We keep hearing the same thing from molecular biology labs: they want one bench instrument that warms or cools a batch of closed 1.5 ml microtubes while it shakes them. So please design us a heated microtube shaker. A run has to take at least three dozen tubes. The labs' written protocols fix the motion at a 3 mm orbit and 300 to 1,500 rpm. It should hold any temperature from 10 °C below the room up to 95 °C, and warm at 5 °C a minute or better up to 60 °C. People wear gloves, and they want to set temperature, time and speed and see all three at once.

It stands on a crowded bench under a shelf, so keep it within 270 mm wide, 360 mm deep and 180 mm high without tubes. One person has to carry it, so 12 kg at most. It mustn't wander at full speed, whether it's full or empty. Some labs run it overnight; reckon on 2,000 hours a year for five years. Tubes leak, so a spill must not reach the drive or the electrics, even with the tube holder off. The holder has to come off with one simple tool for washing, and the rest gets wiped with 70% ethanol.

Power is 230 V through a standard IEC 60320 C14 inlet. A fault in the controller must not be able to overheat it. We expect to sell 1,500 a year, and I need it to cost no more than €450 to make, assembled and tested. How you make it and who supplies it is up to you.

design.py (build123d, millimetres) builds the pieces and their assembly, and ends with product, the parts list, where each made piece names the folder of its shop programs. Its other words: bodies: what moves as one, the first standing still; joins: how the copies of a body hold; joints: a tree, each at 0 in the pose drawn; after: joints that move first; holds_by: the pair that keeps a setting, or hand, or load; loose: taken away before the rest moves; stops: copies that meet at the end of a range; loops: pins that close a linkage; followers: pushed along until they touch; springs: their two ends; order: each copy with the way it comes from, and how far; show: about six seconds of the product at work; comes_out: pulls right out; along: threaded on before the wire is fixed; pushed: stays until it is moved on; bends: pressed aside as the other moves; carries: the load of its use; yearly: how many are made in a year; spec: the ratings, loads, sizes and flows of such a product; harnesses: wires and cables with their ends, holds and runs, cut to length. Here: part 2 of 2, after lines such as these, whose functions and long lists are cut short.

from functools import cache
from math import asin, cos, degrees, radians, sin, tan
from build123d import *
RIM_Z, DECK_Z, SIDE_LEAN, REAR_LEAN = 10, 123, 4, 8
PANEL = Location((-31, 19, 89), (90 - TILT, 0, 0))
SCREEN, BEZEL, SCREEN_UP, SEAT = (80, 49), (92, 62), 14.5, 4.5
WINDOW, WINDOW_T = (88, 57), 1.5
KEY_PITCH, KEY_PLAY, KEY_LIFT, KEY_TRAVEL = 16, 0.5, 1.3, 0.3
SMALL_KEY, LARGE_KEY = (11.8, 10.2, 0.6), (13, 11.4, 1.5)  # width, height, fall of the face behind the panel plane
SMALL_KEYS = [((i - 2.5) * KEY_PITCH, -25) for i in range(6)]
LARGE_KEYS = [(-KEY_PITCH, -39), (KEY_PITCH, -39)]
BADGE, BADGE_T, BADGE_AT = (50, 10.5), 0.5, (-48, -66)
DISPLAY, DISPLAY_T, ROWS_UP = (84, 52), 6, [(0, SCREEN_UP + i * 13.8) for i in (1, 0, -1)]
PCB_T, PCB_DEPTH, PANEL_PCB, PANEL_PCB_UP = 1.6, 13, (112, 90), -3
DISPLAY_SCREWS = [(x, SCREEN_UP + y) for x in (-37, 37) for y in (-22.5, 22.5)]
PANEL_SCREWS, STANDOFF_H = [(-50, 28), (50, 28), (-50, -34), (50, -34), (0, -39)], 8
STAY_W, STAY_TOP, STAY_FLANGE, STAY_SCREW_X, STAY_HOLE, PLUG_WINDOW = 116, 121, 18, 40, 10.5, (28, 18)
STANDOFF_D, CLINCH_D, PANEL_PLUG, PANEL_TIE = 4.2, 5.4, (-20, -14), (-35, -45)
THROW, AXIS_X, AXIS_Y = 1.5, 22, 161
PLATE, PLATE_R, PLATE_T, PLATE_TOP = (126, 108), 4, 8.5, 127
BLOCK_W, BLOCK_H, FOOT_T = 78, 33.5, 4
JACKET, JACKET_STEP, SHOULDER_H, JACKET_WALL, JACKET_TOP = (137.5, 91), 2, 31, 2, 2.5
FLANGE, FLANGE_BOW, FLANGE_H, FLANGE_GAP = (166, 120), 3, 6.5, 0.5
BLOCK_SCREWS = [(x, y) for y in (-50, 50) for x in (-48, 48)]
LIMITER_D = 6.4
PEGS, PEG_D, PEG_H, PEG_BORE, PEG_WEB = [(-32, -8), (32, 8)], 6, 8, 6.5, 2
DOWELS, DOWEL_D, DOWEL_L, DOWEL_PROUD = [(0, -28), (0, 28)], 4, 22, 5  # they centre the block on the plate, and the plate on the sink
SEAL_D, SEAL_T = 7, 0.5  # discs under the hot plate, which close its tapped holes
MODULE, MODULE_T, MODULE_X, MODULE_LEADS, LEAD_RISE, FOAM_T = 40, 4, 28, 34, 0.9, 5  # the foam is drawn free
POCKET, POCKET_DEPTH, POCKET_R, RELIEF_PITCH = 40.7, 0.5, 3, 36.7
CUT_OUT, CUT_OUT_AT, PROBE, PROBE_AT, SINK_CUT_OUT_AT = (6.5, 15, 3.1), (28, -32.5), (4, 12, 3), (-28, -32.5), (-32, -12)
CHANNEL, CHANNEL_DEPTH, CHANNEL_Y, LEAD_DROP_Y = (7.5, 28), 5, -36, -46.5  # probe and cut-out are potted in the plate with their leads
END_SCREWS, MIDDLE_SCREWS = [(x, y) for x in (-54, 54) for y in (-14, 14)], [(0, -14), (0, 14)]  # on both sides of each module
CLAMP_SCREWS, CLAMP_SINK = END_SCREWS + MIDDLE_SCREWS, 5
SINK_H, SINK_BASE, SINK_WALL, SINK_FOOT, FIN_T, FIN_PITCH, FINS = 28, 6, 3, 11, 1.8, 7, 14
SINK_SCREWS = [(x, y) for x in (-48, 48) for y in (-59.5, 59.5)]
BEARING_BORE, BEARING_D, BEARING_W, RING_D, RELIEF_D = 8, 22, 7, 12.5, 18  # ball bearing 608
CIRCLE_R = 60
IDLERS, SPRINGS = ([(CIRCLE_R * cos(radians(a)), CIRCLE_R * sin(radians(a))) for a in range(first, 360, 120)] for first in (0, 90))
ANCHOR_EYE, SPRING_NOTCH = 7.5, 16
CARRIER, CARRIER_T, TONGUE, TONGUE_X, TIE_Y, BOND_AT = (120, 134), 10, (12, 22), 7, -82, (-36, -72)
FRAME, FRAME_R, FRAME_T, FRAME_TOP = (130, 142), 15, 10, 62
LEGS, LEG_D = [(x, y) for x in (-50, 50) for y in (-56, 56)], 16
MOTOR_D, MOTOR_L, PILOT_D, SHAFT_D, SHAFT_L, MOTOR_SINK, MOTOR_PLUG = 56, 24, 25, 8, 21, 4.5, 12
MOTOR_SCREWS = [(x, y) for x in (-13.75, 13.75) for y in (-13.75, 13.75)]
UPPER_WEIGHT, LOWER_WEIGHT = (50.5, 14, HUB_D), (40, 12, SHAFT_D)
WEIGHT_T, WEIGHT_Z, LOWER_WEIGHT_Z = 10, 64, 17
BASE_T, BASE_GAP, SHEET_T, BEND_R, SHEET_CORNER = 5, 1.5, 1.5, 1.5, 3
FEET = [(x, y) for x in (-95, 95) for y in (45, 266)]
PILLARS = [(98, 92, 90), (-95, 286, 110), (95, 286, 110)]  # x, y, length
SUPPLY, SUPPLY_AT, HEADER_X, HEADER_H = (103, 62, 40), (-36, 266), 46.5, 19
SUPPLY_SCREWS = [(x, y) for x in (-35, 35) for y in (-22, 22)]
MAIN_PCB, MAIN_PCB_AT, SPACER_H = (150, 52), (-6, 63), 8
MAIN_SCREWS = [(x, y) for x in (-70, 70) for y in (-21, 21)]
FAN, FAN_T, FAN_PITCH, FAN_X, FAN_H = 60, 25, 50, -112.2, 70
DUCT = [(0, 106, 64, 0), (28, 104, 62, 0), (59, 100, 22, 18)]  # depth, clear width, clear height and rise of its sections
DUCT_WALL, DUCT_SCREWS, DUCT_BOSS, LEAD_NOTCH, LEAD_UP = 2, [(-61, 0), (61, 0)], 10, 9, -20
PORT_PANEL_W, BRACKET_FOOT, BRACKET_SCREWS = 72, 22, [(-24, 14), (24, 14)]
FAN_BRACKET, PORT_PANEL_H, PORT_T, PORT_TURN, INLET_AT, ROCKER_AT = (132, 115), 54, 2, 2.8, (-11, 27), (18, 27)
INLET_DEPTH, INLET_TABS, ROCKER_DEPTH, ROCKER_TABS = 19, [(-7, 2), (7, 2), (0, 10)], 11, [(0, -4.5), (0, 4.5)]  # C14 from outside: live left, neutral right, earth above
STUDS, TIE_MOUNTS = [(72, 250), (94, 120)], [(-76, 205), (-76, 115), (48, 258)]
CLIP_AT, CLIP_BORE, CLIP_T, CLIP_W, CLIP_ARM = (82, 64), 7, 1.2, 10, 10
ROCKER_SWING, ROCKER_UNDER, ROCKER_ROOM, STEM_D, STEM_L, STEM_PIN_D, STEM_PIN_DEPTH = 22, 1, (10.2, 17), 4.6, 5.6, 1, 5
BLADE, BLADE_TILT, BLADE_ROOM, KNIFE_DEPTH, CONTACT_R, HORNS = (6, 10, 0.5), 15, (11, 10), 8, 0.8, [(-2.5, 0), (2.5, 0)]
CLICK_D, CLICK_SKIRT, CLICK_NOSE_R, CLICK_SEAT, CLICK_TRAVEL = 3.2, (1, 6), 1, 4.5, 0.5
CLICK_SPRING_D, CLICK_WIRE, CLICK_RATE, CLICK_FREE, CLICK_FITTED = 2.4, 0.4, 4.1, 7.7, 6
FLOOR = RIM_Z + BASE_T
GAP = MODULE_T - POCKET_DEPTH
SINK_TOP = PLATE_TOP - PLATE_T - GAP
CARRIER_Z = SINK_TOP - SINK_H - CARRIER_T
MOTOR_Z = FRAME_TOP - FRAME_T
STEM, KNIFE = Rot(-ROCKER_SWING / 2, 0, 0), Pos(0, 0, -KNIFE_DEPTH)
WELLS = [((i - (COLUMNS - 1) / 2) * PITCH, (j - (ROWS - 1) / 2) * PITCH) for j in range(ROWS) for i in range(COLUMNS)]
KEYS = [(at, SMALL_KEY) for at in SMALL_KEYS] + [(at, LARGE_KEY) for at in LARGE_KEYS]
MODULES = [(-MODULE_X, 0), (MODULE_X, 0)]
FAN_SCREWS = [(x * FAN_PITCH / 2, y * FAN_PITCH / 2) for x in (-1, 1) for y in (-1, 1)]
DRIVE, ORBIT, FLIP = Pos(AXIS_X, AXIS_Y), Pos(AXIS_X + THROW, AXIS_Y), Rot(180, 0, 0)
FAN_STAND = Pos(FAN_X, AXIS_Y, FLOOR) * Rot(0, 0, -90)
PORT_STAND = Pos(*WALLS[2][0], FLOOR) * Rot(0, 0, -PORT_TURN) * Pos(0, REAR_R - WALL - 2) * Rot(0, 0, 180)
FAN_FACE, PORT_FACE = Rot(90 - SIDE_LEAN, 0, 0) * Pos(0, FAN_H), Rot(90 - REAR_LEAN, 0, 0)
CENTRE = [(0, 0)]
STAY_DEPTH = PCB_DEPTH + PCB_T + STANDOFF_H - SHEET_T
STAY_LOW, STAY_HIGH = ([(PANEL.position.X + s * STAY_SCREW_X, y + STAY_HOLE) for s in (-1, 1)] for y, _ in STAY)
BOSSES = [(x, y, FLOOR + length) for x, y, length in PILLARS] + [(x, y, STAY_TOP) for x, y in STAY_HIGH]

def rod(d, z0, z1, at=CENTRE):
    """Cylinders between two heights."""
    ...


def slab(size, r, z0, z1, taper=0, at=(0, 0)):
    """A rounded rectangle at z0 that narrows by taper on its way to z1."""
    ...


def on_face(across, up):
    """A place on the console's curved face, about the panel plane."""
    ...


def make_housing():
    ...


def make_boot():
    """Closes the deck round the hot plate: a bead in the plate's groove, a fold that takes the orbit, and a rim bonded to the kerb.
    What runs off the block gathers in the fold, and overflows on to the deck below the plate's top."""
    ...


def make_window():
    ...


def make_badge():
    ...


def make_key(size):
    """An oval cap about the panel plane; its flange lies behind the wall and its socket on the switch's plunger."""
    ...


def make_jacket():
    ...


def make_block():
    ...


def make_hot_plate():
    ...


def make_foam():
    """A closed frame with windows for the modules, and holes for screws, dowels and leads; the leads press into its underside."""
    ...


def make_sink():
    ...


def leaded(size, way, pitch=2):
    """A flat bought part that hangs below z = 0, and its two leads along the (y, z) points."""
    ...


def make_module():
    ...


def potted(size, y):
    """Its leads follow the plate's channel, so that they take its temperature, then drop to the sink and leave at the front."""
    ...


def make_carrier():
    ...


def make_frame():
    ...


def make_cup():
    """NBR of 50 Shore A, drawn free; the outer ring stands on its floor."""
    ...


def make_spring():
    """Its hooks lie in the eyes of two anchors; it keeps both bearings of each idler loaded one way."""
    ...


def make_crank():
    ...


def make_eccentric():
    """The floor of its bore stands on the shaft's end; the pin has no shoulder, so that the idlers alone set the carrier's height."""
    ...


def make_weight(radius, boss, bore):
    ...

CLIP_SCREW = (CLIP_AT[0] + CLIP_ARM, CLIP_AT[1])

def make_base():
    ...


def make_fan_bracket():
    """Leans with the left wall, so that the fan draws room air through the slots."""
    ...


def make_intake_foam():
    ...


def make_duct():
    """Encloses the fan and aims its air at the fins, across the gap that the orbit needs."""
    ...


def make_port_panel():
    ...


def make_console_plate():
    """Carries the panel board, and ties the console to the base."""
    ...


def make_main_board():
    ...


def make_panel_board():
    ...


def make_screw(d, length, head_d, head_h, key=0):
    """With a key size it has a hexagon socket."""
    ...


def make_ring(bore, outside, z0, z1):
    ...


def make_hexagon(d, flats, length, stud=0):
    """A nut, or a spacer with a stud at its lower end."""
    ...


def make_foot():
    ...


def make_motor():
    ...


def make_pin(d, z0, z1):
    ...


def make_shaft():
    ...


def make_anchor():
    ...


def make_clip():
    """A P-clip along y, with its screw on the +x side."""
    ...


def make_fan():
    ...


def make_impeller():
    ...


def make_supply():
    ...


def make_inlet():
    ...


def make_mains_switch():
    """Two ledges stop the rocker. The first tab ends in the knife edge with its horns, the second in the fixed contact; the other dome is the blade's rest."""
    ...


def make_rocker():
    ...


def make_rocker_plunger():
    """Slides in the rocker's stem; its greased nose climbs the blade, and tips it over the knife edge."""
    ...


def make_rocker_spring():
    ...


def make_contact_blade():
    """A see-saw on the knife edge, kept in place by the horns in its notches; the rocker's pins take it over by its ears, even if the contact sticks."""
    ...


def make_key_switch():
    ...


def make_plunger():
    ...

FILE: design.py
@cache
def make_digits():
    """The light guide of one row in the display: four large and four small seven-segment digits."""
    with BuildPart() as row:
        add(slab((66, 12.6), 0, DISPLAY_T - 2, DISPLAY_T - 1, at=(7.5, 0)))
        with BuildSketch(Plane.XY.offset(DISPLAY_T)):
            for x, y, w, h, t in [(-18.5 + 10.2 * i, 0, 6, 5, 1.1) for i in range(4)] + [(20 + 5.1 * i, -2.5, 3, 2.7, 0.6) for i in range(4)]:
                with Locations((x, y)):
                    with GridLocations(0, h, 1, 3):
                        Rectangle(w - t - 0.4, t)
                    with GridLocations(w, h, 2, 2):
                        Rectangle(t, h - 0.6)
        extrude(amount=-1)
    return row.part


def make_display():
    return slab(DISPLAY, 0, 0, DISPLAY_T, at=(0, SCREEN_UP)) - [rod(2.4, 0, DISPLAY_T - 0.5, DISPLAY_SCREWS), *[Pos(*p) * make_digits() for p in ROWS_UP]]


def make_tie_mount():
    return slab((19, 19), 2, 0, 1.5) + slab((8, 8), 0, 1.5, 5) - slab((8, 4.5), 0, 1.5, 3.5)


def each(place, points, z, piece, turn=Location()):
    return [place * Pos(x, y, z) * turn * piece for x, y in points]


HERE = Location()
FAN_AT, INLET, ROCKER = FAN_STAND * FAN_FACE, PORT_STAND * PORT_FACE * Pos(*INLET_AT), PORT_STAND * PORT_FACE * Pos(*ROCKER_AT)
PLATE_UNDER = PLATE_TOP - PLATE_T
SINK_CUT_OUT, SHORT_LEAD = ORBIT * Pos(SINK_CUT_OUT_AT[0], -PLATE[1] / 2, SINK_TOP + SINK_CUT_OUT_AT[1]) * Rot(-90, 0, 90), (-10, -CUT_OUT[2] / 2)
TAIL = DRIVE * Pos(0, 0, LOWER_WEIGHT_Z) * Rot(0, 0, 180)
STAY_TIE = PANEL * Pos(*PANEL_TIE, -STAY_DEPTH - SHEET_T) * Rot(180, 0, 90)

if __name__ == "__main__":
    inner, outer = make_ring(BEARING_BORE, RING_D, 0, BEARING_W), make_ring(RING_D + 0.1, BEARING_D, 0, BEARING_W)
    flanged, toothed, tapping = make_screw(4, 8, 9.4, 2.2, 2.5), make_ring(4.3, 8, 0, 0.5), make_screw(2.9, 9.5, 5.5, 2.4)
    cap, pan = make_screw(4, 12, 7, 4, 3), make_screw(3, 6, 5.6, 2.4)
    button, anchor, washer_z = make_screw(4, 8, 7.6, 2.2, 2.5), make_anchor(), PLATE_TOP - CLAMP_SINK
    conical, clamp = make_ring(3.2, 7, 0, 0.6), make_screw(3, 14, 5.5, 3, 2.5)
    pillars, switches = [p[:2] for p in PILLARS], [at for at, _ in KEYS]
    assembly = Compound(children=[
        Pos(0, 0, RIM_Z) * make_base(),  # Base-1
        *each(HERE, FEET, RIM_Z, make_foot()),  # Foot
        *each(HERE, FEET, RIM_Z - 4, button, FLIP),  # Foot screw
        *each(HERE, STUDS, RIM_Z, rod(4, 0, 12)),  # Earth stud
        *each(HERE, STUDS, FLOOR + 1, toothed) + each(PORT_STAND, BRACKET_SCREWS, PORT_T, toothed) + each(ORBIT, [BOND_AT], CARRIER_Z + CARRIER_T, toothed),  # Toothed washer
        *each(HERE, STUDS, FLOOR + 1.5, make_hexagon(4, 7, 3.2)),  # Earth nut
        ORBIT * Pos(*BOND_AT, CARRIER_Z + CARRIER_T + 1.5) * button,  # Earth screw-1
        Pos(*CLIP_AT, FLOOR) * make_clip(),  # Cable clip-1
        Pos(*CLIP_SCREW, FLOOR + 2 * CLIP_T) * button,  # Clip screw-1
        *each(HERE, TIE_MOUNTS, FLOOR, make_tie_mount()) + [STAY_TIE * make_tie_mount()],  # Tie mount
        Pos(*SUPPLY_AT, FLOOR) * make_supply(),  # Power supply-1
        *each(Pos(*SUPPLY_AT), SUPPLY_SCREWS, RIM_Z, make_screw(3, 8, 5.6, 2.4), FLIP),  # Supply screw
        *each(Pos(*MAIN_PCB_AT), MAIN_SCREWS, FLOOR, make_hexagon(3, 5.5, SPACER_H, 5)),  # Board spacer
        Pos(*MAIN_PCB_AT, FLOOR + SPACER_H) * make_main_board(),  # Control board-1
        *each(Pos(*MAIN_PCB_AT), MAIN_SCREWS, FLOOR + SPACER_H + PCB_T, pan),  # Board screw
        PORT_STAND * make_port_panel(),  # Port panel-1
        FAN_STAND * make_fan_bracket(),  # Fan bracket-1
        *each(PORT_STAND, BRACKET_SCREWS, PORT_T + 0.5, button),  # Port screw
        *each(FAN_STAND, BRACKET_SCREWS, SHEET_T, make_screw(4, 6, 7.6, 2.2, 2.5)),  # Bracket screw
        INLET * make_inlet(),  # Mains inlet-1
        ROCKER * make_mains_switch(),  # Mains switch-1
        ROCKER * make_rocker(),  # Rocker-1
        ROCKER * STEM * make_rocker_plunger(),  # Rocker plunger-1
        ROCKER * STEM * Pos(0, 0, -CLICK_SEAT) * make_rocker_spring(),  # Rocker spring-1
        ROCKER * KNIFE * Rot(BLADE_TILT, 0, 0) * make_contact_blade(),  # Contact blade-1
        FAN_AT * Pos(0, 0, -SHEET_T - FAN_T) * make_fan(),  # Fan-1
        FAN_AT * Pos(0, 0, -SHEET_T - FAN_T) * make_impeller(),  # Impeller-1
        *each(FAN_AT, FAN_SCREWS, 0, make_screw(5, 12, 7.5, 2.2)),  # Fan screw
        FAN_AT * Pos(0, 0, -SHEET_T) * Rot(0, 180, 0) * make_duct(),  # Air duct-1
        *each(FAN_AT, DUCT_SCREWS, 0, tapping),  # Duct screw
        FAN_AT * make_intake_foam(),  # Intake foam-1
        DRIVE * Pos(0, 0, FRAME_TOP) * make_frame(),  # Drive frame-1
        *each(DRIVE, LEGS, FLOOR, make_ring(5.3, LEG_D, 0, MOTOR_Z - FLOOR)),  # Frame spacer
        *each(DRIVE, LEGS, RIM_Z, make_screw(5, 50, 9.5, 2.75, 3), FLIP),  # Frame screw
        DRIVE * Pos(0, 0, MOTOR_Z) * make_motor(),  # Motor-1
        DRIVE * Pos(0, 0, MOTOR_Z) * make_shaft(),  # Motor shaft-1
        *each(DRIVE, MOTOR_SCREWS, FRAME_TOP - MOTOR_SINK, cap),  # Motor screw
        DRIVE * Pos(0, 0, WEIGHT_Z) * make_eccentric(),  # Eccentric-1
        DRIVE * Pos(0, 0, WEIGHT_Z) * make_weight(*UPPER_WEIGHT),  # Counterweight-1
        TAIL * make_weight(*LOWER_WEIGHT),  # Lower weight-1
        *[hub * Pos(SHAFT_D / 2 + 9.5, 0, WEIGHT_T / 2) * Rot(0, 90, 0) * rod(4, -10, 0) for hub in (DRIVE * Pos(0, 0, WEIGHT_Z), TAIL)],  # Set screw
        *each(DRIVE, IDLERS, FRAME_TOP - BEARING_W, make_cup()),  # Bearing cup
        *each(DRIVE, SPRINGS, FLOOR, anchor) + each(ORBIT, SPRINGS, CARRIER_Z, anchor, FLIP),  # Spring anchor
        *each(DRIVE * Pos(THROW / 2, 0), SPRINGS, FLOOR + ANCHOR_EYE, make_spring()),  # Hold-down spring
        *each(DRIVE, IDLERS, FRAME_TOP, make_crank()),  # Idler crank
        *each(DRIVE, IDLERS, FRAME_TOP - BEARING_W, outer) + each(ORBIT, IDLERS + CENTRE, CARRIER_Z, outer),  # Outer ring
        *each(DRIVE, IDLERS, FRAME_TOP - BEARING_W, inner) + each(ORBIT, IDLERS + CENTRE, CARRIER_Z, inner),  # Inner ring
        *each(DRIVE, IDLERS, FRAME_TOP - BEARING_W, flanged, FLIP) + each(ORBIT, IDLERS, CARRIER_Z + BEARING_W, flanged),  # Crank screw
        ORBIT * Pos(0, 0, CARRIER_Z) * make_carrier(),  # Carrier-1
        ORBIT * Pos(0, 0, SINK_TOP) * make_sink(),  # Heat sink-1
        *each(ORBIT, SINK_SCREWS, SINK_TOP - SINK_H + SINK_WALL, cap),  # Sink screw
        ORBIT * Pos(0, 0, SINK_TOP + GAP / 2) * make_foam(),  # Foam gasket-1
        *each(ORBIT, MODULES, PLATE_UNDER + POCKET_DEPTH, make_module()),  # Peltier module
        ORBIT * Pos(*CUT_OUT_AT, PLATE_UNDER + CHANNEL_DEPTH) * potted(CUT_OUT, CUT_OUT_AT[1]),  # Cut-out-1
        SINK_CUT_OUT * leaded(CUT_OUT, [(0, SHORT_LEAD[1]), SHORT_LEAD]),  # Sink cut-out-1
        ORBIT * Pos(*PROBE_AT, PLATE_UNDER + CHANNEL_DEPTH) * potted(PROBE, PROBE_AT[1]),  # Thermistor-1
        ORBIT * Pos(0, 0, PLATE_TOP) * make_hot_plate(),  # Hot plate-1
        *each(ORBIT, DOWELS, PLATE_TOP + DOWEL_PROUD - DOWEL_L, make_pin(DOWEL_D, 0, DOWEL_L)),  # Dowel
        *each(ORBIT, BLOCK_SCREWS, PLATE_UNDER - SEAL_T, rod(SEAL_D, 0, SEAL_T)),  # Hole seal
        *each(ORBIT, END_SCREWS, washer_z, make_ring(3.2, 7, 0, 1)),  # Insulating washer
        *each(ORBIT, END_SCREWS, washer_z + 1, conical) + each(ORBIT, MIDDLE_SCREWS, washer_z, conical),  # Spring washer
        *each(ORBIT, END_SCREWS, washer_z + 1.6, clamp) + each(ORBIT, MIDDLE_SCREWS, washer_z + 0.6, clamp),  # Clamp screw
        ORBIT * Pos(0, 0, PLATE_TOP) * make_boot(),  # Boot-1
        HERE * make_housing(),  # Housing-1
        *[Pos(*p) * FLIP * make_ring(4, 5, -8, 0) for p in BOSSES],  # Insert
        *each(HERE, pillars[:1], FLOOR + PILLARS[0][2], make_hexagon(4, 7, PILLARS[0][2], 6), FLIP),  # Front pillar
        *each(HERE, pillars[1:], FLOOR + PILLARS[2][2], make_hexagon(4, 7, PILLARS[2][2], 6), FLIP),  # Rear pillar
        *each(HERE, pillars + STAY_LOW, RIM_Z, make_screw(4, 10, 7.6, 2.2, 2.5), FLIP),  # Housing screw
        PANEL * on_face(*BADGE_AT) * make_badge(),  # Badge-1
        PANEL * Pos(0, SCREEN_UP, -SEAT - WINDOW_T) * make_window(),  # Window-1
        PANEL * Pos(0, 0, -PCB_DEPTH - PCB_T) * make_panel_board(),  # Panel board-1
        *each(PANEL, PANEL_SCREWS, -PCB_DEPTH, pan),  # Panel screw
        HERE * make_console_plate(),  # Console plate-1
        *each(PANEL, PANEL_SCREWS, -STAY_DEPTH - SHEET_T, make_ring(3, STANDOFF_D, 0, STANDOFF_H)),  # Standoff
        *each(HERE, STAY_LOW, FLOOR + SHEET_T, make_ring(4, CLINCH_D, -0.9, 0) + make_ring(4, 7.9, 0, 2)),  # Clinch nut
        *each(HERE, STAY_HIGH, STAY_TOP - SHEET_T, button, FLIP),  # Console screw
        PANEL * Pos(0, 0, -PCB_DEPTH) * make_display(),  # Display-1
        *each(PANEL, DISPLAY_SCREWS, -PCB_DEPTH - PCB_T, make_screw(2.9, 6.5, 5.5, 2.4), FLIP),  # Display screw
        PANEL * Pos(*ROWS_UP[0], -PCB_DEPTH) * make_digits(),  # Temperature LEDs-1
        PANEL * Pos(*ROWS_UP[1], -PCB_DEPTH) * make_digits(),  # Time LEDs-1
        PANEL * Pos(*ROWS_UP[2], -PCB_DEPTH) * make_digits(),  # Speed LEDs-1
        *each(PANEL, switches, -PCB_DEPTH, make_key_switch()),  # Key switch
        *each(PANEL, switches, -PCB_DEPTH, make_plunger()),  # Plunger
        *each(PANEL, SMALL_KEYS, 0, make_key(SMALL_KEY)),  # Small key
        *each(PANEL, LARGE_KEYS, 0, make_key(LARGE_KEY)),  # Large key
        ORBIT * Pos(0, 0, PLATE_TOP) * make_block(),  # Block-1
        ORBIT * Pos(0, 0, PLATE_TOP) * make_jacket(),  # Jacket-1
        *each(ORBIT, BLOCK_SCREWS, PLATE_TOP, make_ring(4.3, LIMITER_D, FOOT_T, FLANGE_H)),  # Limiter
        *each(ORBIT, PEGS, PLATE_TOP + BLOCK_H - PEG_H - PEG_WEB, tapping, FLIP),  # Jacket screw
        *each(ORBIT, BLOCK_SCREWS, PLATE_TOP + FLANGE_H, make_screw(4, 14, 7, 4, 3)),  # Block screw
    ])


# ---------------------------------------------------------------- product
def n(name, *numbers):
    return [f"{name}-{i}" for i in (range(1, numbers[0] + 1) if len(numbers) == 1 else range(numbers[0], numbers[1] + 1))]


def at(place, x=0, y=0, z=0):
    return [round(v, 3) for v in (place * Pos(x, y, z)).position]


def way(place, x=0, y=0, z=0):
    return [round(v, 5) for v in (place * Pos(x, y, z)).position - place.position]


def put(copies, side=(0, 0, 1), travel=30):
    return {"put": copies if isinstance(copies, list) else [copies], "from": list(side), "travel": travel}


def made(name, material, finish):
    return {name: {"folder": name.lower().replace(" ", "_").replace("-", "_"), "material": material, "finish": finish}}


def bought(name, finish, grams=0, **more):
    return {"bought": name, "finish": finish, **({"grams": grams} if grams else {}), **more}


def thread(male, d, z0, z1, points=CENTRE):
    return [{"male": male, "d": d, "pitch": {3: 0.5, 4: 0.7, 5: -1.6}[d], "from": [x, y, z0], "to": [x, y, z1]} for x, y in points]


def pillar(length):
    return bought(f"hex spacer M4 x {length}, male-female, with locking patch", "zinc steel", material="steel", threads=thread(True, 4, 0, -6) + thread(False, 4, length, length - 10))


def socket(ref, board="Control board-1"):
    return {"board": board, "ref": ref}


def end(copy, by, point, out, **more):
    return {"on": copy, "by": by, "at": point, "out": out, **more}


def spade(copy, place, tab, depth):
    return end(copy, "spade 4.8", at(place, *tab, -depth - 1), way(place, z=-1))


def ring(copy, point, out):
    return end(copy, "ring M4", point, out, row=Z)


def tie(i):
    return {"tie": f"Tie mount-{i}", "at": [*TIE_MOUNTS[i - 1], FLOOR + 7], "along": FRONT}


def leads(copy, x):
    return end(copy, "lead", at(ORBIT, x, -PLATE[1] / 2, SINK_TOP + LEAD_RISE), FRONT, row=[1, 0, 0], pitch=2)


def header(pins, side):
    return end("Power supply-1", f"JST VH {pins}", at(Pos(*SUPPLY_AT), side * HEADER_X, 0, FLOOR + HEADER_H), Z, row=[0, 1, 0])


def straight(a, b, nets, size, colours, amps):
    """Wires from pin to like pin."""
    return [[net, f"{a}.{i}", f"{b}.{i}", f"{size} {colour}", load] for i, (net, colour, load) in enumerate(zip(nets.split(), colours.split(), amps), 1)]


Z, BELOW, FRONT, OUT, IN = [0, 0, 1], [0, 0, -1], [0, -1, 0], way(PANEL, z=1), way(PANEL, z=-1)
UPWIND, DOWNWIND = way(FAN_AT, z=1), way(FAN_AT, z=-1)
CAPS, LEDS = n("Small key", 6) + n("Large key", 2), {"Temperature LEDs": "#d0f098 plastic", "Time LEDs": "#f0a020 plastic", "Speed LEDs": "#e82020 plastic"}
DISPLAY_UNIT = "LED display module 84 x 52, three rows of 8 digits, with I2C driver, 5 V 1.2 W"
MOTOR = "flat brushless DC motor 24 V 15 W, 200 to 2000 rpm, with driver and speed signal, 56 x 24, through shaft 8 with opposed flats, bearings for 300 N radial"
FAN_UNIT, KEY_UNIT = "fan 60 x 25, 24 V 3 W, with speed signal", "tactile switch 6 x 6 x 7, 2.5 N"
MAINS_UNIT = f"rocker switch 250 V 6 A, 19 x 13, 5 N, with compression spring of {CLICK_RATE} N/mm, free length {CLICK_FREE}"
CLICK = ["Rocker plunger-1", "Contact blade-1"]
UNSCREW = 11 * 360
UNDO = {f"block screw {i}": UNSCREW for i in range(1, 5)}
BLOCK_GRIP = {"joint": "block", "grip": "Jacket-1", "at": at(ORBIT, 0, -JACKET[1] / 2, PLATE_TOP + 20), "hold": "Housing-1", "source": "worked"}
SCREW_GRIP = {"joint": "block screw 1", "grip": "Block screw-1", "at": at(ORBIT, *BLOCK_SCREWS[0], PLATE_TOP + FLANGE_H + 3), "hold": "Jacket-1",
              "by": [["Block screw-1", "Hot plate-1"], ["Block screw-1", "Limiter-1"]], "source": "usual for an M4 screw"}  # turned with a 3 mm hex key, not by the fingers
TUBE_GRIP = {"mate": "tube 1.5", "at": at(ORBIT, *WELLS[0], PLATE_TOP + BLOCK_H + JACKET_TOP), "hold": "Block-1", "source": "usual for a filled tube"}

product = {
    "name": "Microtube thermo shaker",
    "yearly": 1500,
    "pieces": {
        **made("Housing", "ABS V0", "#e6e2e0 plastic"), **made("Window", "PC", "#808080 clear"), **made("Badge", "PC", "#16288c plastic"),
        **made("Small key", "ABS", "#9fb0e6 plastic"), **made("Large key", "ABS", "#9fb0e6 plastic"),
        **made("Jacket", "PC", "#0c3fc0 plastic"), **made("Block", "aluminium 6061-T6", "aluminium"),
        **made("Hot plate", "aluminium 6061-T6", "aluminium"), **made("Foam gasket", "foam", "black foam"),  # closed-cell silicone sponge
        **made("Heat sink", "aluminium 6063-T6", "aluminium"), **made("Carrier", "aluminium 6061-T6", "aluminium"),
        **made("Drive frame", "mild steel S235", "zinc steel"), **made("Counterweight", "mild steel S235", "zinc steel"), **made("Lower weight", "mild steel S235", "zinc steel"),
        **made("Bearing cup", "rubber NBR", "black rubber"), **made("Hold-down spring", "spring steel", "steel"),
        **made("Boot", "rubber EPDM", "black rubber"),  # bonded centred on the kerb, but drawn unstrained and so a throw aside
        **made("Eccentric", "free-cutting steel 11SMnPb30", "blackened steel"), **made("Idler crank", "free-cutting steel 11SMnPb30", "blackened steel"),
        **made("Base", "mild steel S235", "zinc steel"), **made("Fan bracket", "steel DC01", "zinc steel"), **made("Port panel", "steel DC01", "zinc steel"),
        **made("Air duct", "ABS V0", "black plastic"), **made("Intake foam", "foam", "black foam"),
        **made("Console plate", "steel DC01", "zinc steel"), **made("Control board", "FR4", "green"), **made("Panel board", "FR4", "black"),
        "Foot": bought("screw-on rubber foot 25 x 10 with steel washer", "black rubber", material="rubber"),
        "Toothed washer": bought("toothed lock washer DIN 6798 A M4", "zinc steel", material="spring steel"),
        "Tie mount": bought("self-adhesive cable tie mount 19 x 19", "white plastic", material="PA6"),
        "Cable clip": bought("P-clip for 7 mm cable, M4", "black plastic", material="PA6"),
        "Frame spacer": bought("steel spacer 16 x 5.3 x 37", "zinc steel", material="steel"),
        "Spring anchor": bought("extension spring anchor M4 with eye and locking patch", "zinc steel", material="steel", threads=thread(True, 4, 0, -BASE_T)),
        "Dowel": bought("ISO2338 4x22", "stainless steel", material="stainless steel 304"),
        "Hole seal": bought("stainless steel disc 7 x 0.5", "stainless steel", material="stainless steel 304"),
        "Power supply": bought("enclosed switch-mode power supply 230 V to 24 V 150 W, 103 x 62 x 40", "aluminium", 330, threads=thread(False, 3, 0, 5, SUPPLY_SCREWS)),
        "Mains inlet": bought("snap-in mains inlet IEC 60320 C14 250 V 10 A with fuse 5 x 20 T2A", "black plastic", 14, material="PA6"),
        "Mains switch": bought(MAINS_UNIT, "black plastic", 4, material="PA6"), "Rocker": bought(MAINS_UNIT, "black plastic", 1, material="PA6"),
        "Rocker plunger": bought(MAINS_UNIT, "white plastic", material="PA6"), "Contact blade": bought(MAINS_UNIT, "brass", material="brass C260"),
        "Rocker spring": bought(MAINS_UNIT, "steel", material="spring steel"),
        "Fan": bought(FAN_UNIT, "black plastic", 45, material="PBT-GF30"), "Impeller": bought(FAN_UNIT, "black plastic", 20, material="PBT-GF30"),
        "Motor": bought(MOTOR, "blackened steel", 280, threads=thread(False, 4, 0, -8, MOTOR_SCREWS)), "Motor shaft": bought(MOTOR, "steel", 21),
        "Peltier module": bought("Peltier module 40 x 40 x 4, 12 V 55 W, lapped to 0.02, edge-sealed, rated 150 C", "white ceramic", 25),  # thermal paste on both faces
        "Cut-out": bought("bimetal thermal cut-out 120 C, 24 V DC 6 A, 15 x 6.5 x 3.1", "steel", 3),
        "Sink cut-out": bought("bimetal thermal cut-out 80 C, 24 V DC 6 A, 15 x 6.5 x 3.1", "steel", 3),
        "Thermistor": bought("NTC thermistor temperature sensor 10k, flat probe 12 x 4 x 3", "brass", 1),
        "Display": bought(DISPLAY_UNIT, "black plastic", 26, material="PC"),
        **{name: bought(DISPLAY_UNIT, glow, 1) for name, glow in LEDS.items()},
        "Key switch": bought(KEY_UNIT, "black plastic", 0.2), "Plunger": bought(KEY_UNIT, "black plastic", 0.1),
        "Outer ring": {"bought": "BEARING 608"}, "Inner ring": {"bought": "BEARING 608"},
        "Board spacer": bought("hex spacer M3 x 8, male-female, with locking patch", "brass", material="brass", threads=thread(True, 3, 0, -5) + thread(False, 3, SPACER_H, 1)),
        "Front pillar": pillar(PILLARS[0][2]), "Rear pillar": pillar(PILLARS[2][2]),
        "Crank screw": bought("flanged button head socket screw M4 x 8 with locking patch", "zinc steel", material="steel", threads=thread(True, 4, 0, -8)),
        "Fan screw": bought("self-tapping fan screw 5 x 12", "zinc steel", material="steel", threads=thread(True, 5, 0, -12)),
        "Block screw": bought("ISO4762 M4x14", "stainless steel", material="stainless steel 304"),
        "Clamp screw": bought("ISO4762 M3x14 with locking patch", "stainless steel", material="stainless steel 304"),  # the middle pair, on bare metal, earths the plate; silicone fills all six counterbores
        "Limiter": bought("knurled compression limiter 6.4 x 4.3 x 2.5", "brass", material="brass"),
        "Insulating washer": bought("glass-epoxy washer 3.2 x 7 x 1", "green", material="FR4"),
        "Spring washer": bought("conical spring washer DIN 6796 M3", "zinc steel", material="spring steel"),  # a cone 0.85 high, drawn pressed flat
        **{name: {"bought": f"{size} with locking patch"} for name, size in {
            "Foot screw": "ISO7380 M4x8", "Supply screw": "ISO7045 M3x8", "Board screw": "ISO7045 M3x6", "Bracket screw": "ISO7380 M4x6",
            "Frame screw": "ISO7380 M5x50", "Motor screw": "ISO4762 M4x12", "Set screw": "ISO4026 M4x10", "Sink screw": "ISO4762 M4x12",
            "Housing screw": "ISO7380 M4x10", "Panel screw": "ISO7045 M3x6", "Console screw": "ISO7380 M4x8", "Clip screw": "ISO7380 M4x8"}.items()},
        **{name: {"bought": size} for name, size in {
            "Earth stud": "STUD M4x12", "Earth nut": "ISO4032 M4", "Earth screw": "ISO7380 M4x8", "Port screw": "ISO7380 M4x8", "Insert": "INSERT M4x8", "Standoff": "STANDOFF M3x8",
            "Clinch nut": "CLINCH M4", "Jacket screw": "TAPPING 2.9x9.5", "Duct screw": "TAPPING 2.9x9.5", "Display screw": "TAPPING 2.9x6.5"}.items()},
    },
    "bodies": {
        "frame": ["Base-1"],
        "crank": ["Motor shaft-1", "Eccentric-1", "Counterweight-1", "Lower weight-1", *n("Set screw", 2), "Inner ring-7"],
        **{f"idler {i}": [f"Idler crank-{i}"] + [f"{name}-{k}" for name in ("Inner ring", "Crank screw") for k in (i, i + 3)] for i in (1, 2, 3)},
        "platform": ["Carrier-1", "Heat sink-1", "Foam gasket-1", "Hot plate-1", "Cut-out-1", "Thermistor-1", *n("Outer ring", 4, 7), *n("Sink screw", 4),
                     *n("Peltier module", 2), *n("Insulating washer", 4), *n("Spring washer", 6), *n("Clamp screw", 6), *n("Dowel", 2), *n("Hole seal", 4),
                     "Sink cut-out-1", *n("Spring anchor", 4, 6), "Toothed washer-5", "Earth screw-1"],
        "block": ["Block-1", "Jacket-1", *n("Limiter", 4), *n("Jacket screw", 2)],
        **{f"block screw {i}": [f"Block screw-{i}"] for i in range(1, 5)},
        **{f"key {i}": [cap, f"Plunger-{i}"] for i, cap in enumerate(CAPS, 1)},
        "rocker": ["Rocker-1", "Rocker spring-1"], "rocker plunger": ["Rocker plunger-1"], "contact blade": ["Contact blade-1"], "impeller": ["Impeller-1"],
    },
    "joins": [
        *[[f"Bearing cup-{i}", other, "press"] for i in (1, 2, 3) for other in ("Drive frame-1", f"Outer ring-{i}")],
        *[[ring, "Carrier-1", "glue"] for ring in n("Outer ring", 4, 7)], ["Inner ring-7", "Eccentric-1", "glue"],
        *[[seal, "Hot plate-1", "glue"] for seal in n("Hole seal", 4)],
        *[[dowel, "Hot plate-1", "press"] for dowel in n("Dowel", 2)], ["Boot-1", "Housing-1", "glue"], ["Sink cut-out-1", "Heat sink-1", "glue"],
        *[[insert, "Housing-1", "press"] for insert in n("Insert", 5)], *[[part, "Jacket-1", "press"] for part in n("Limiter", 4)],  # knurled and melted in
        *[[stud, "Base-1", "press"] for stud in n("Earth stud", 2)], *[[part, "Console plate-1", "press"] for part in n("Standoff", 5) + n("Clinch nut", 2)],  # self-clinching
        *[[mount, "Base-1", "glue"] for mount in n("Tie mount", 3)], ["Tie mount-4", "Console plate-1", "glue"], ["Intake foam-1", "Fan bracket-1", "glue"],
        ["Mains inlet-1", "Port panel-1", "snap"], ["Mains switch-1", "Port panel-1", "snap"],
        ["Window-1", "Housing-1", "glue"], ["Badge-1", "Housing-1", "glue"], ["Cut-out-1", "Hot plate-1", "glue"], ["Thermistor-1", "Hot plate-1", "glue"],
        *[[part, "Panel board-1", "solder"] for part in ["Display-1", *n("Key switch", 8)]],
        *[[cap, f"Plunger-{i}", "press"] for i, cap in enumerate(CAPS, 1)],
    ],
    "joints": [
        {"name": "drive", "type": "hinge", "on": "frame", "moves": "crank", "at": at(DRIVE, z=MOTOR_Z), "axis": Z},
        {"name": "orbit", "type": "hinge", "on": "crank", "moves": "platform", "at": at(ORBIT, z=CARRIER_Z), "axis": Z},
        *[{"name": f"idler {i}", "type": "hinge", "on": "frame", "moves": f"idler {i}", "at": at(DRIVE, *p, FRAME_TOP), "axis": Z} for i, p in enumerate(IDLERS, 1)],
        *[{"name": f"block screw {i}", "type": "screw", "on": "platform", "moves": f"block screw {i}", "at": at(ORBIT, *p, PLATE_TOP), "axis": Z,
           "pitch": 0.7, "range": [0, UNSCREW], "comes_out": True} for i, p in enumerate(BLOCK_SCREWS, 1)],
        {"name": "block", "type": "slide", "on": "platform", "moves": "block", "at": at(ORBIT, z=PLATE_TOP), "axis": Z, "range": [0, 40], "loose": True, "after": UNDO},
        *[{"name": f"key {i}", "type": "slide", "on": "frame", "moves": f"key {i}", "at": at(PANEL, *p), "axis": IN, "range": [0, KEY_TRAVEL],
           "holds_by": [f"Key switch-{i}", f"Plunger-{i}"]} for i, (p, _) in enumerate(KEYS, 1)],  # no setting is kept: the switch's dome returns the key
        {"name": "mains", "type": "hinge", "on": "frame", "moves": "rocker", "at": at(ROCKER), "axis": way(ROCKER, x=1), "range": [0, ROCKER_SWING], "holds_by": CLICK},
        {"name": "click", "type": "slide", "on": "rocker", "moves": "rocker plunger", "at": at(ROCKER * STEM, z=-CLICK_SEAT), "axis": way(ROCKER * STEM, z=1), "range": [0, CLICK_TRAVEL]},
        {"name": "contact", "type": "hinge", "on": "frame", "moves": "contact blade", "at": at(ROCKER * KNIFE), "axis": way(ROCKER, x=-1), "range": [0, 2 * BLADE_TILT]},
        {"name": "fan", "type": "hinge", "on": "frame", "moves": "impeller", "at": at(FAN_AT, z=-FAN_T / 2), "axis": UPWIND},
    ],
    "stops": [{"joint": joint, "at": angle, "between": [copy, "Mains switch-1"]}
              for joint, copy, swing in (("mains", "Rocker-1", ROCKER_SWING), ("contact", "Contact blade-1", 2 * BLADE_TILT)) for angle in (0, swing)],
    "followers": [{"joint": "contact", "between": ["Contact blade-1", "Rocker-1"], "pushed": True}, {"joint": "click", "between": CLICK, "toward": -1}],
    "loops": [{"between": [f"idler {i}", "platform"], "at": at(ORBIT, *p, CARRIER_Z), "axis": Z} for i, p in enumerate(IDLERS, 1)],
    "springs": [{"copy": f"Hold-down spring-{i}", "from": ["frame", at(DRIVE, *p, FLOOR + ANCHOR_EYE)], "to": ["platform", at(ORBIT, *p, CARRIER_Z - ANCHOR_EYE)]} for i, p in enumerate(SPRINGS, 1)]
    + [{"copy": "Rocker spring-1", "from": ["rocker plunger", at(ROCKER * STEM, z=-CLICK_SEAT)], "to": ["rocker", at(ROCKER * STEM, z=CLICK_FITTED - CLICK_SEAT)]}],
    "bends": [["Boot-1", "Hot plate-1"]],
    "order": [
        put("Base-1"), put(n("Earth stud", 2), BELOW), put(n("Foot", 4), BELOW), put(n("Foot screw", 4), BELOW), put(n("Tie mount", 3)), put(n("Spring anchor", 3)),
        put("Port panel-1"), put(n("Toothed washer", 3, 4), travel=5), put(n("Port screw", 2), travel=10),
        put("Mains inlet-1", way(INLET, z=1), 40), put(["Mains switch-1", "Rocker-1", "Rocker spring-1", *CLICK], way(INLET, z=1)),
        put("Fan bracket-1"), put(n("Bracket screw", 2), travel=10), put(["Fan-1", "Impeller-1"], DOWNWIND), put(n("Fan screw", 4), UPWIND),
        put("Air duct-1", DOWNWIND, 40), put(n("Duct screw", 2), UPWIND), put("Intake foam-1", UPWIND),
        {"group": "drive", "steps": [
            put("Drive frame-1"), put(n("Bearing cup", 3)), put(n("Outer ring", 3) + n("Inner ring", 3)), put(["Motor-1", "Motor shaft-1"], BELOW, 60), put(n("Motor screw", 4)),
            {"group": "eccentric", "steps": [put("Eccentric-1"), put("Counterweight-1", BELOW)]}, put("@eccentric"), put("Set screw-1", (1, 0, 0), 15),
            put("Lower weight-1", BELOW), put("Set screw-2", (-1, 0, 0), 15), put(n("Idler crank", 3)), put(n("Crank screw", 3), BELOW, 50),
            {"group": "carrier", "steps": [put("Carrier-1"), put(n("Outer ring", 4, 7) + n("Inner ring", 4, 7), BELOW), put(n("Spring anchor", 4, 6), BELOW)]},
            put("@carrier"), put(n("Crank screw", 4, 6))]},
        put(n("Frame spacer", 4), travel=50), put("@drive", travel=120), put(n("Frame screw", 4), BELOW, 60),
        *[put(f"Hold-down spring-{i}", (x / CIRCLE_R, y / CIRCLE_R, 0), 25) for i, (x, y) in enumerate(SPRINGS, 1)],
        {"group": "heat pump", "steps": [
            put("Hot plate-1"), put(n("Dowel", 2)), put(n("Hole seal", 4), BELOW), put(["Cut-out-1", "Thermistor-1"], BELOW), put("Foam gasket-1", BELOW), put(n("Peltier module", 2), BELOW),
            put("Heat sink-1", BELOW), put(n("Insulating washer", 4)), put(n("Spring washer", 6)), put(n("Clamp screw", 6)), put("Sink cut-out-1", FRONT)]},
        put("@heat pump", travel=50), put(n("Sink screw", 4), travel=50),
        put("Power supply-1", travel=110), put(n("Supply screw", 4), BELOW), put("Toothed washer-1"), put("Earth nut-1"),
        put(n("Board spacer", 4)), {"put": ["Control board-1"], "path": [[0, 0, 10], [0, -90, 0]]}, put(n("Board screw", 4), travel=10),
        put(["Toothed washer-2", "Toothed washer-5"]), put(["Earth nut-2", "Earth screw-1"]), put("Cable clip-1"), put("Clip screw-1"),

        {"group": "cover", "steps": [
            put("Housing-1"), put(n("Insert", 5), BELOW, 130), put(n("Front pillar", 1) + n("Rear pillar", 2), BELOW, 130), put("Badge-1", OUT),
            {"put": ["Window-1"], "path": [way(PANEL, z=-12), [0, 0, -140]]},
            {"group": "panel", "steps": [put("Panel board-1"), put(n("Key switch", 8) + n("Plunger", 8), OUT), put([f"{name}-1" for name in ("Display", *LEDS)], OUT),
                                         put(n("Display screw", 4), IN), put(CAPS, OUT)]},
            {"group": "console", "steps": [put("Console plate-1"), put(n("Standoff", 5), IN), put(n("Clinch nut", 2), travel=5), put("@panel", OUT), put(n("Panel screw", 5), OUT),
                                           put("Tie mount-4", IN)]},
            {"put": ["@console"], "path": [way(PANEL, z=-15), [0, 0, -140]]}, put(n("Console screw", 2), BELOW, 120)]},
        put("@cover", travel=140), put(n("Housing screw", 5), BELOW), put("Boot-1"),
        {"group": "block", "steps": [
            put("Block-1"), {"group": "jacket", "steps": [put("Jacket-1"), put(n("Limiter", 4), BELOW)]}, put("@jacket", travel=50), put(n("Jacket screw", 2), BELOW, 40)]},
        put("@block", travel=40), put(n("Block screw", 4), travel=50),
    ],
    "carries": [{"on": ["Jacket-1"], "newtons": 50}],
    "harnesses": [
        {"name": "Live link", "after": "Mains switch-1",
         "ends": {"inlet": spade("Mains inlet-1", INLET, INLET_TABS[0], INLET_DEPTH), "switch": spade("Mains switch-1", ROCKER, ROCKER_TABS[0], ROCKER_DEPTH)},
         "runs": [["inlet", 70, "switch"]], "wires": [["L", "inlet.1", "switch.1", "0.75 mm2 brown", 0.8]]},
        {"name": "Mains", "after": "Supply screw-4",
         "ends": {"switch": spade("Mains switch-1", ROCKER, ROCKER_TABS[1], ROCKER_DEPTH), "inlet": spade("Mains inlet-1", INLET, INLET_TABS[1], INLET_DEPTH), "supply": header(3, 1)},
         "holds": {"tie": tie(3)}, "runs": [["switch", 45, "tie", 95, [36, 240, 36], [16, 254, 58], "supply"], ["inlet", 36, "tie"]],
         "wires": [["L switched", "switch.1", "supply.1", "0.75 mm2 brown", 0.8], ["N", "inlet.1", "supply.3", "0.75 mm2 blue", 0.8]]},
        {"name": "Earth", "after": "Supply screw-4",
         "ends": {"inlet": spade("Mains inlet-1", INLET, INLET_TABS[2], INLET_DEPTH), "stud": ring("Earth stud-1", [*STUDS[0], FLOOR], [1, 0, 0])},
         "runs": [["inlet", 90, [78, 262, 50], [98, 250, 30], "stud"]], "wires": [["PE", "inlet.1", "stud.1", "0.75 mm2 green-yellow"]]},
        {"name": "Supply", "after": "Board screw-4", "ends": {"supply": header(2, -1), "board": socket("J1")},
         "holds": {f"tie {i}": tie(i) for i in (1, 2)},
         "runs": [["supply", 100, [-93, 252, 52], [-90, 228, 28], "tie 1", 92, "tie 2", 75, [-68, 92, 54], "board"]],
         "wires": straight("supply", "board", "VIN GND", "AWG18", "red black", (5.5, 5.5))},
        {"name": "Motor", "after": "Board screw-4",
         "ends": {"board": socket("J3"), "motor": end("Motor-1", "JST XH 4", at(DRIVE, 0, -MOTOR_D / 2 - 3, MOTOR_Z - MOTOR_PLUG), FRONT, row=[1, 0, 0])},
         "runs": [["board", 65, "motor"]], "wires": straight("board", "motor", "+24V GND SPEED TACHO", "AWG24", "red black white yellow", (0.7, 0.7, 0, 0))},
        {"name": "Fan", "after": "Board screw-4",
         "ends": {"board": socket("J4"), "fan": end("Fan-1", "lead", at(FAN_AT, FAN / 2, LEAD_UP, -SHEET_T - LEAD_NOTCH / 2), FRONT, row=[1, 0, 0], pitch=1.2)},
         "runs": [["board", 105, [-92, 84, 60], at(FAN_AT, DUCT[0][1] / 2 + 4, LEAD_UP, -SHEET_T - LEAD_NOTCH / 2), "fan"]], "wires": straight("board", "fan", "+24V FAN FAN_TACHO", "AWG26", "red black yellow", (0.13, 0.13, 0))},
        {"name": "Heat pump", "after": "Earth screw-1",  # the orbit is taken by a loop between the carrier's tongue and the clip on the base
         "ends": {"board": socket("J2"), "probe": leads("Thermistor-1", PROBE_AT[0]), "cut-out": leads("Cut-out-1", CUT_OUT_AT[0]),
                  **{f"{colour} {i}": leads(f"Peltier module-{i}", x + side * MODULE_LEADS / 2) for i, (x, _) in enumerate(MODULES, 1) for colour, side in (("red", 1), ("black", -1))},
                  "sink": end("Sink cut-out-1", "lead", at(SINK_CUT_OUT, 0, *SHORT_LEAD), way(SINK_CUT_OUT, y=-1), row=Z, pitch=2),
                  "bond": ring("Earth screw-1", at(ORBIT, *BOND_AT, CARRIER_Z + CARRIER_T + 0.5), [1, 0, 0]), "stud": ring("Earth stud-2", [*STUDS[1], FLOOR], FRONT)},
         "holds": {"tongue": {"tie": "Carrier-1", "at": at(ORBIT, TONGUE_X, TIE_Y, CARRIER_Z + CARRIER_T + 4), "along": FRONT},
                   "clip": {"by": "Cable clip-1", "at": [*CLIP_AT, FLOOR + CLIP_T + CLIP_BORE / 2], "along": [0, 1, 0]}},
         "runs": [["tongue", 135, [42, 56, 86], [70, 42, 62], [82, 42, 32], "clip", 115, [80, 86, 42], [58, 68, 66], "board"], ["clip", 52, "stud"],
                  *[[part, length, "tongue"] for part, length in {"black 1": 75, "probe": 60, "red 1": 48, "black 2": 44, "cut-out": 50, "red 2": 62, "sink": 48, "bond": 40}.items()]],
         "wires": [*[[net, f"board.{pin}", to, f"AWG20 silicone {colour}", 4.5] for net, pin, to, colour in (
             ("HEAT_A", 6, "red 1.1", "red"), ("LINK_1", 7, "black 1.1", "black"), ("LINK_1", 8, "red 2.1", "red"), ("LINK_2", 9, "black 2.1", "black"),
             ("LINK_2", 4, "cut-out.1", "white"), ("LINK_3", 3, "cut-out.2", "white"), ("LINK_3", 2, "sink.1", "grey"), ("HEAT_B", 1, "sink.2", "grey"))],
             ["NTC", "board.10", "probe.1", "AWG26 silicone yellow"], ["NTC_RETURN", "board.5", "probe.2", "AWG26 silicone blue"],
             ["PE", "bond.1", "stud.1", "0.75 mm2 silicone green-yellow"]]},
        {"name": "Panel", "after": "Tie mount-4", "ends": {"board": {**socket("J5"), "after": "@cover"}, "panel": socket("J1", "Panel board-1")},
         "holds": {"tie": {"tie": "Tie mount-4", "at": at(STAY_TIE, z=7), "along": way(STAY_TIE, y=1)}},
         "runs": [{"via": ["panel", 75, [-40, 46, 48], "tie", 150, [-96, 42, 60], [-80, 52, 88], "board"], "cover": "braid"}],  # long enough to lay the cover on its left side, too short to reach the drive
         "wires": straight("board", "panel", "+5V GND SDA SCL KEYS", "AWG26", "red black white yellow green", (0.3, 0.3, 0, 0, 0))},
    ],
    "show": [{"move": {"mains": ROCKER_SWING}, "seconds": 0.4}, {"light": True, "seconds": 0.4}, {"move": {"key 8": KEY_TRAVEL}, "seconds": 0.3}, {"move": {"key 8": 0}, "seconds": 0.3},
             {"move": {"drive": 4320, "fan": 7200}, "seconds": 4.6, "steady": True}],
    "spec": {
        "size": [240, 330, 166], "grams": 8500, "volts": 230, "watts": 150, "rpm": 1500, "range_c": [8, 105],
        "hot": {"Hot plate-1": 105, "Block-1": 105},
        "mates": [["Block-1", "tube 1.5 hole"]], "meets": ["water", "ethanol"],
        "acts": [
            {"act": "seat block", **BLOCK_GRIP, "from": 40, "to": 0, "curve": [[40, -7.9], [0, -7.9]]},
            {"act": "tighten block screw", **SCREW_GRIP, "from": UNSCREW, "to": 0, "curve": [[UNSCREW, 5], [15, 10], [0, 500]]},
            {"act": "switch on", "joint": "mains", "from": 0, "to": ROCKER_SWING, "grip": "Rocker-1", "at": at(ROCKER, 0, -5, 4.8), "hold": "Housing-1",
             "by": ["Rocker spring-1", CLICK, "grease"], "curve": [[0, 4.8], [4, 5], [8, 2.9], [12.5, 0], [18, -2.5], [21.5, -2], [ROCKER_SWING, 5]], "source": "worked"},
            {"act": "tube into hole", **TUBE_GRIP, "curve": [[0, -0.03], [29, -0.03], [30, 2]]},
            *[{"act": "key press", "joint": f"key {i}", "from": 0, "to": KEY_TRAVEL, "grip": CAPS[i - 1], "at": at(PANEL, *KEYS[i - 1][0], 1.2 - KEYS[i - 1][1][2]), "hold": "Housing-1",
               "by": ["metal dome of the bought switch"], "curve": [[0, 0.5], [0.15, 2.5], [0.25, 1.3], [KEY_TRAVEL, 3]], "source": "usual for such a switch"} for i in (1, 8)],
            {"act": "tube from hole", **TUBE_GRIP, "curve": [[0, 0.3], [1, 0.03], [35, 0.03]]},
            {"act": "undo block screw", **SCREW_GRIP, "from": 0, "to": UNSCREW, "curve": [[0, 400], [15, 10], [UNSCREW, 5]]},
            {"act": "lift", **BLOCK_GRIP, "from": 0, "to": 40, "curve": [[0, 7.9], [40, 7.9]]},
        ],
    },
}
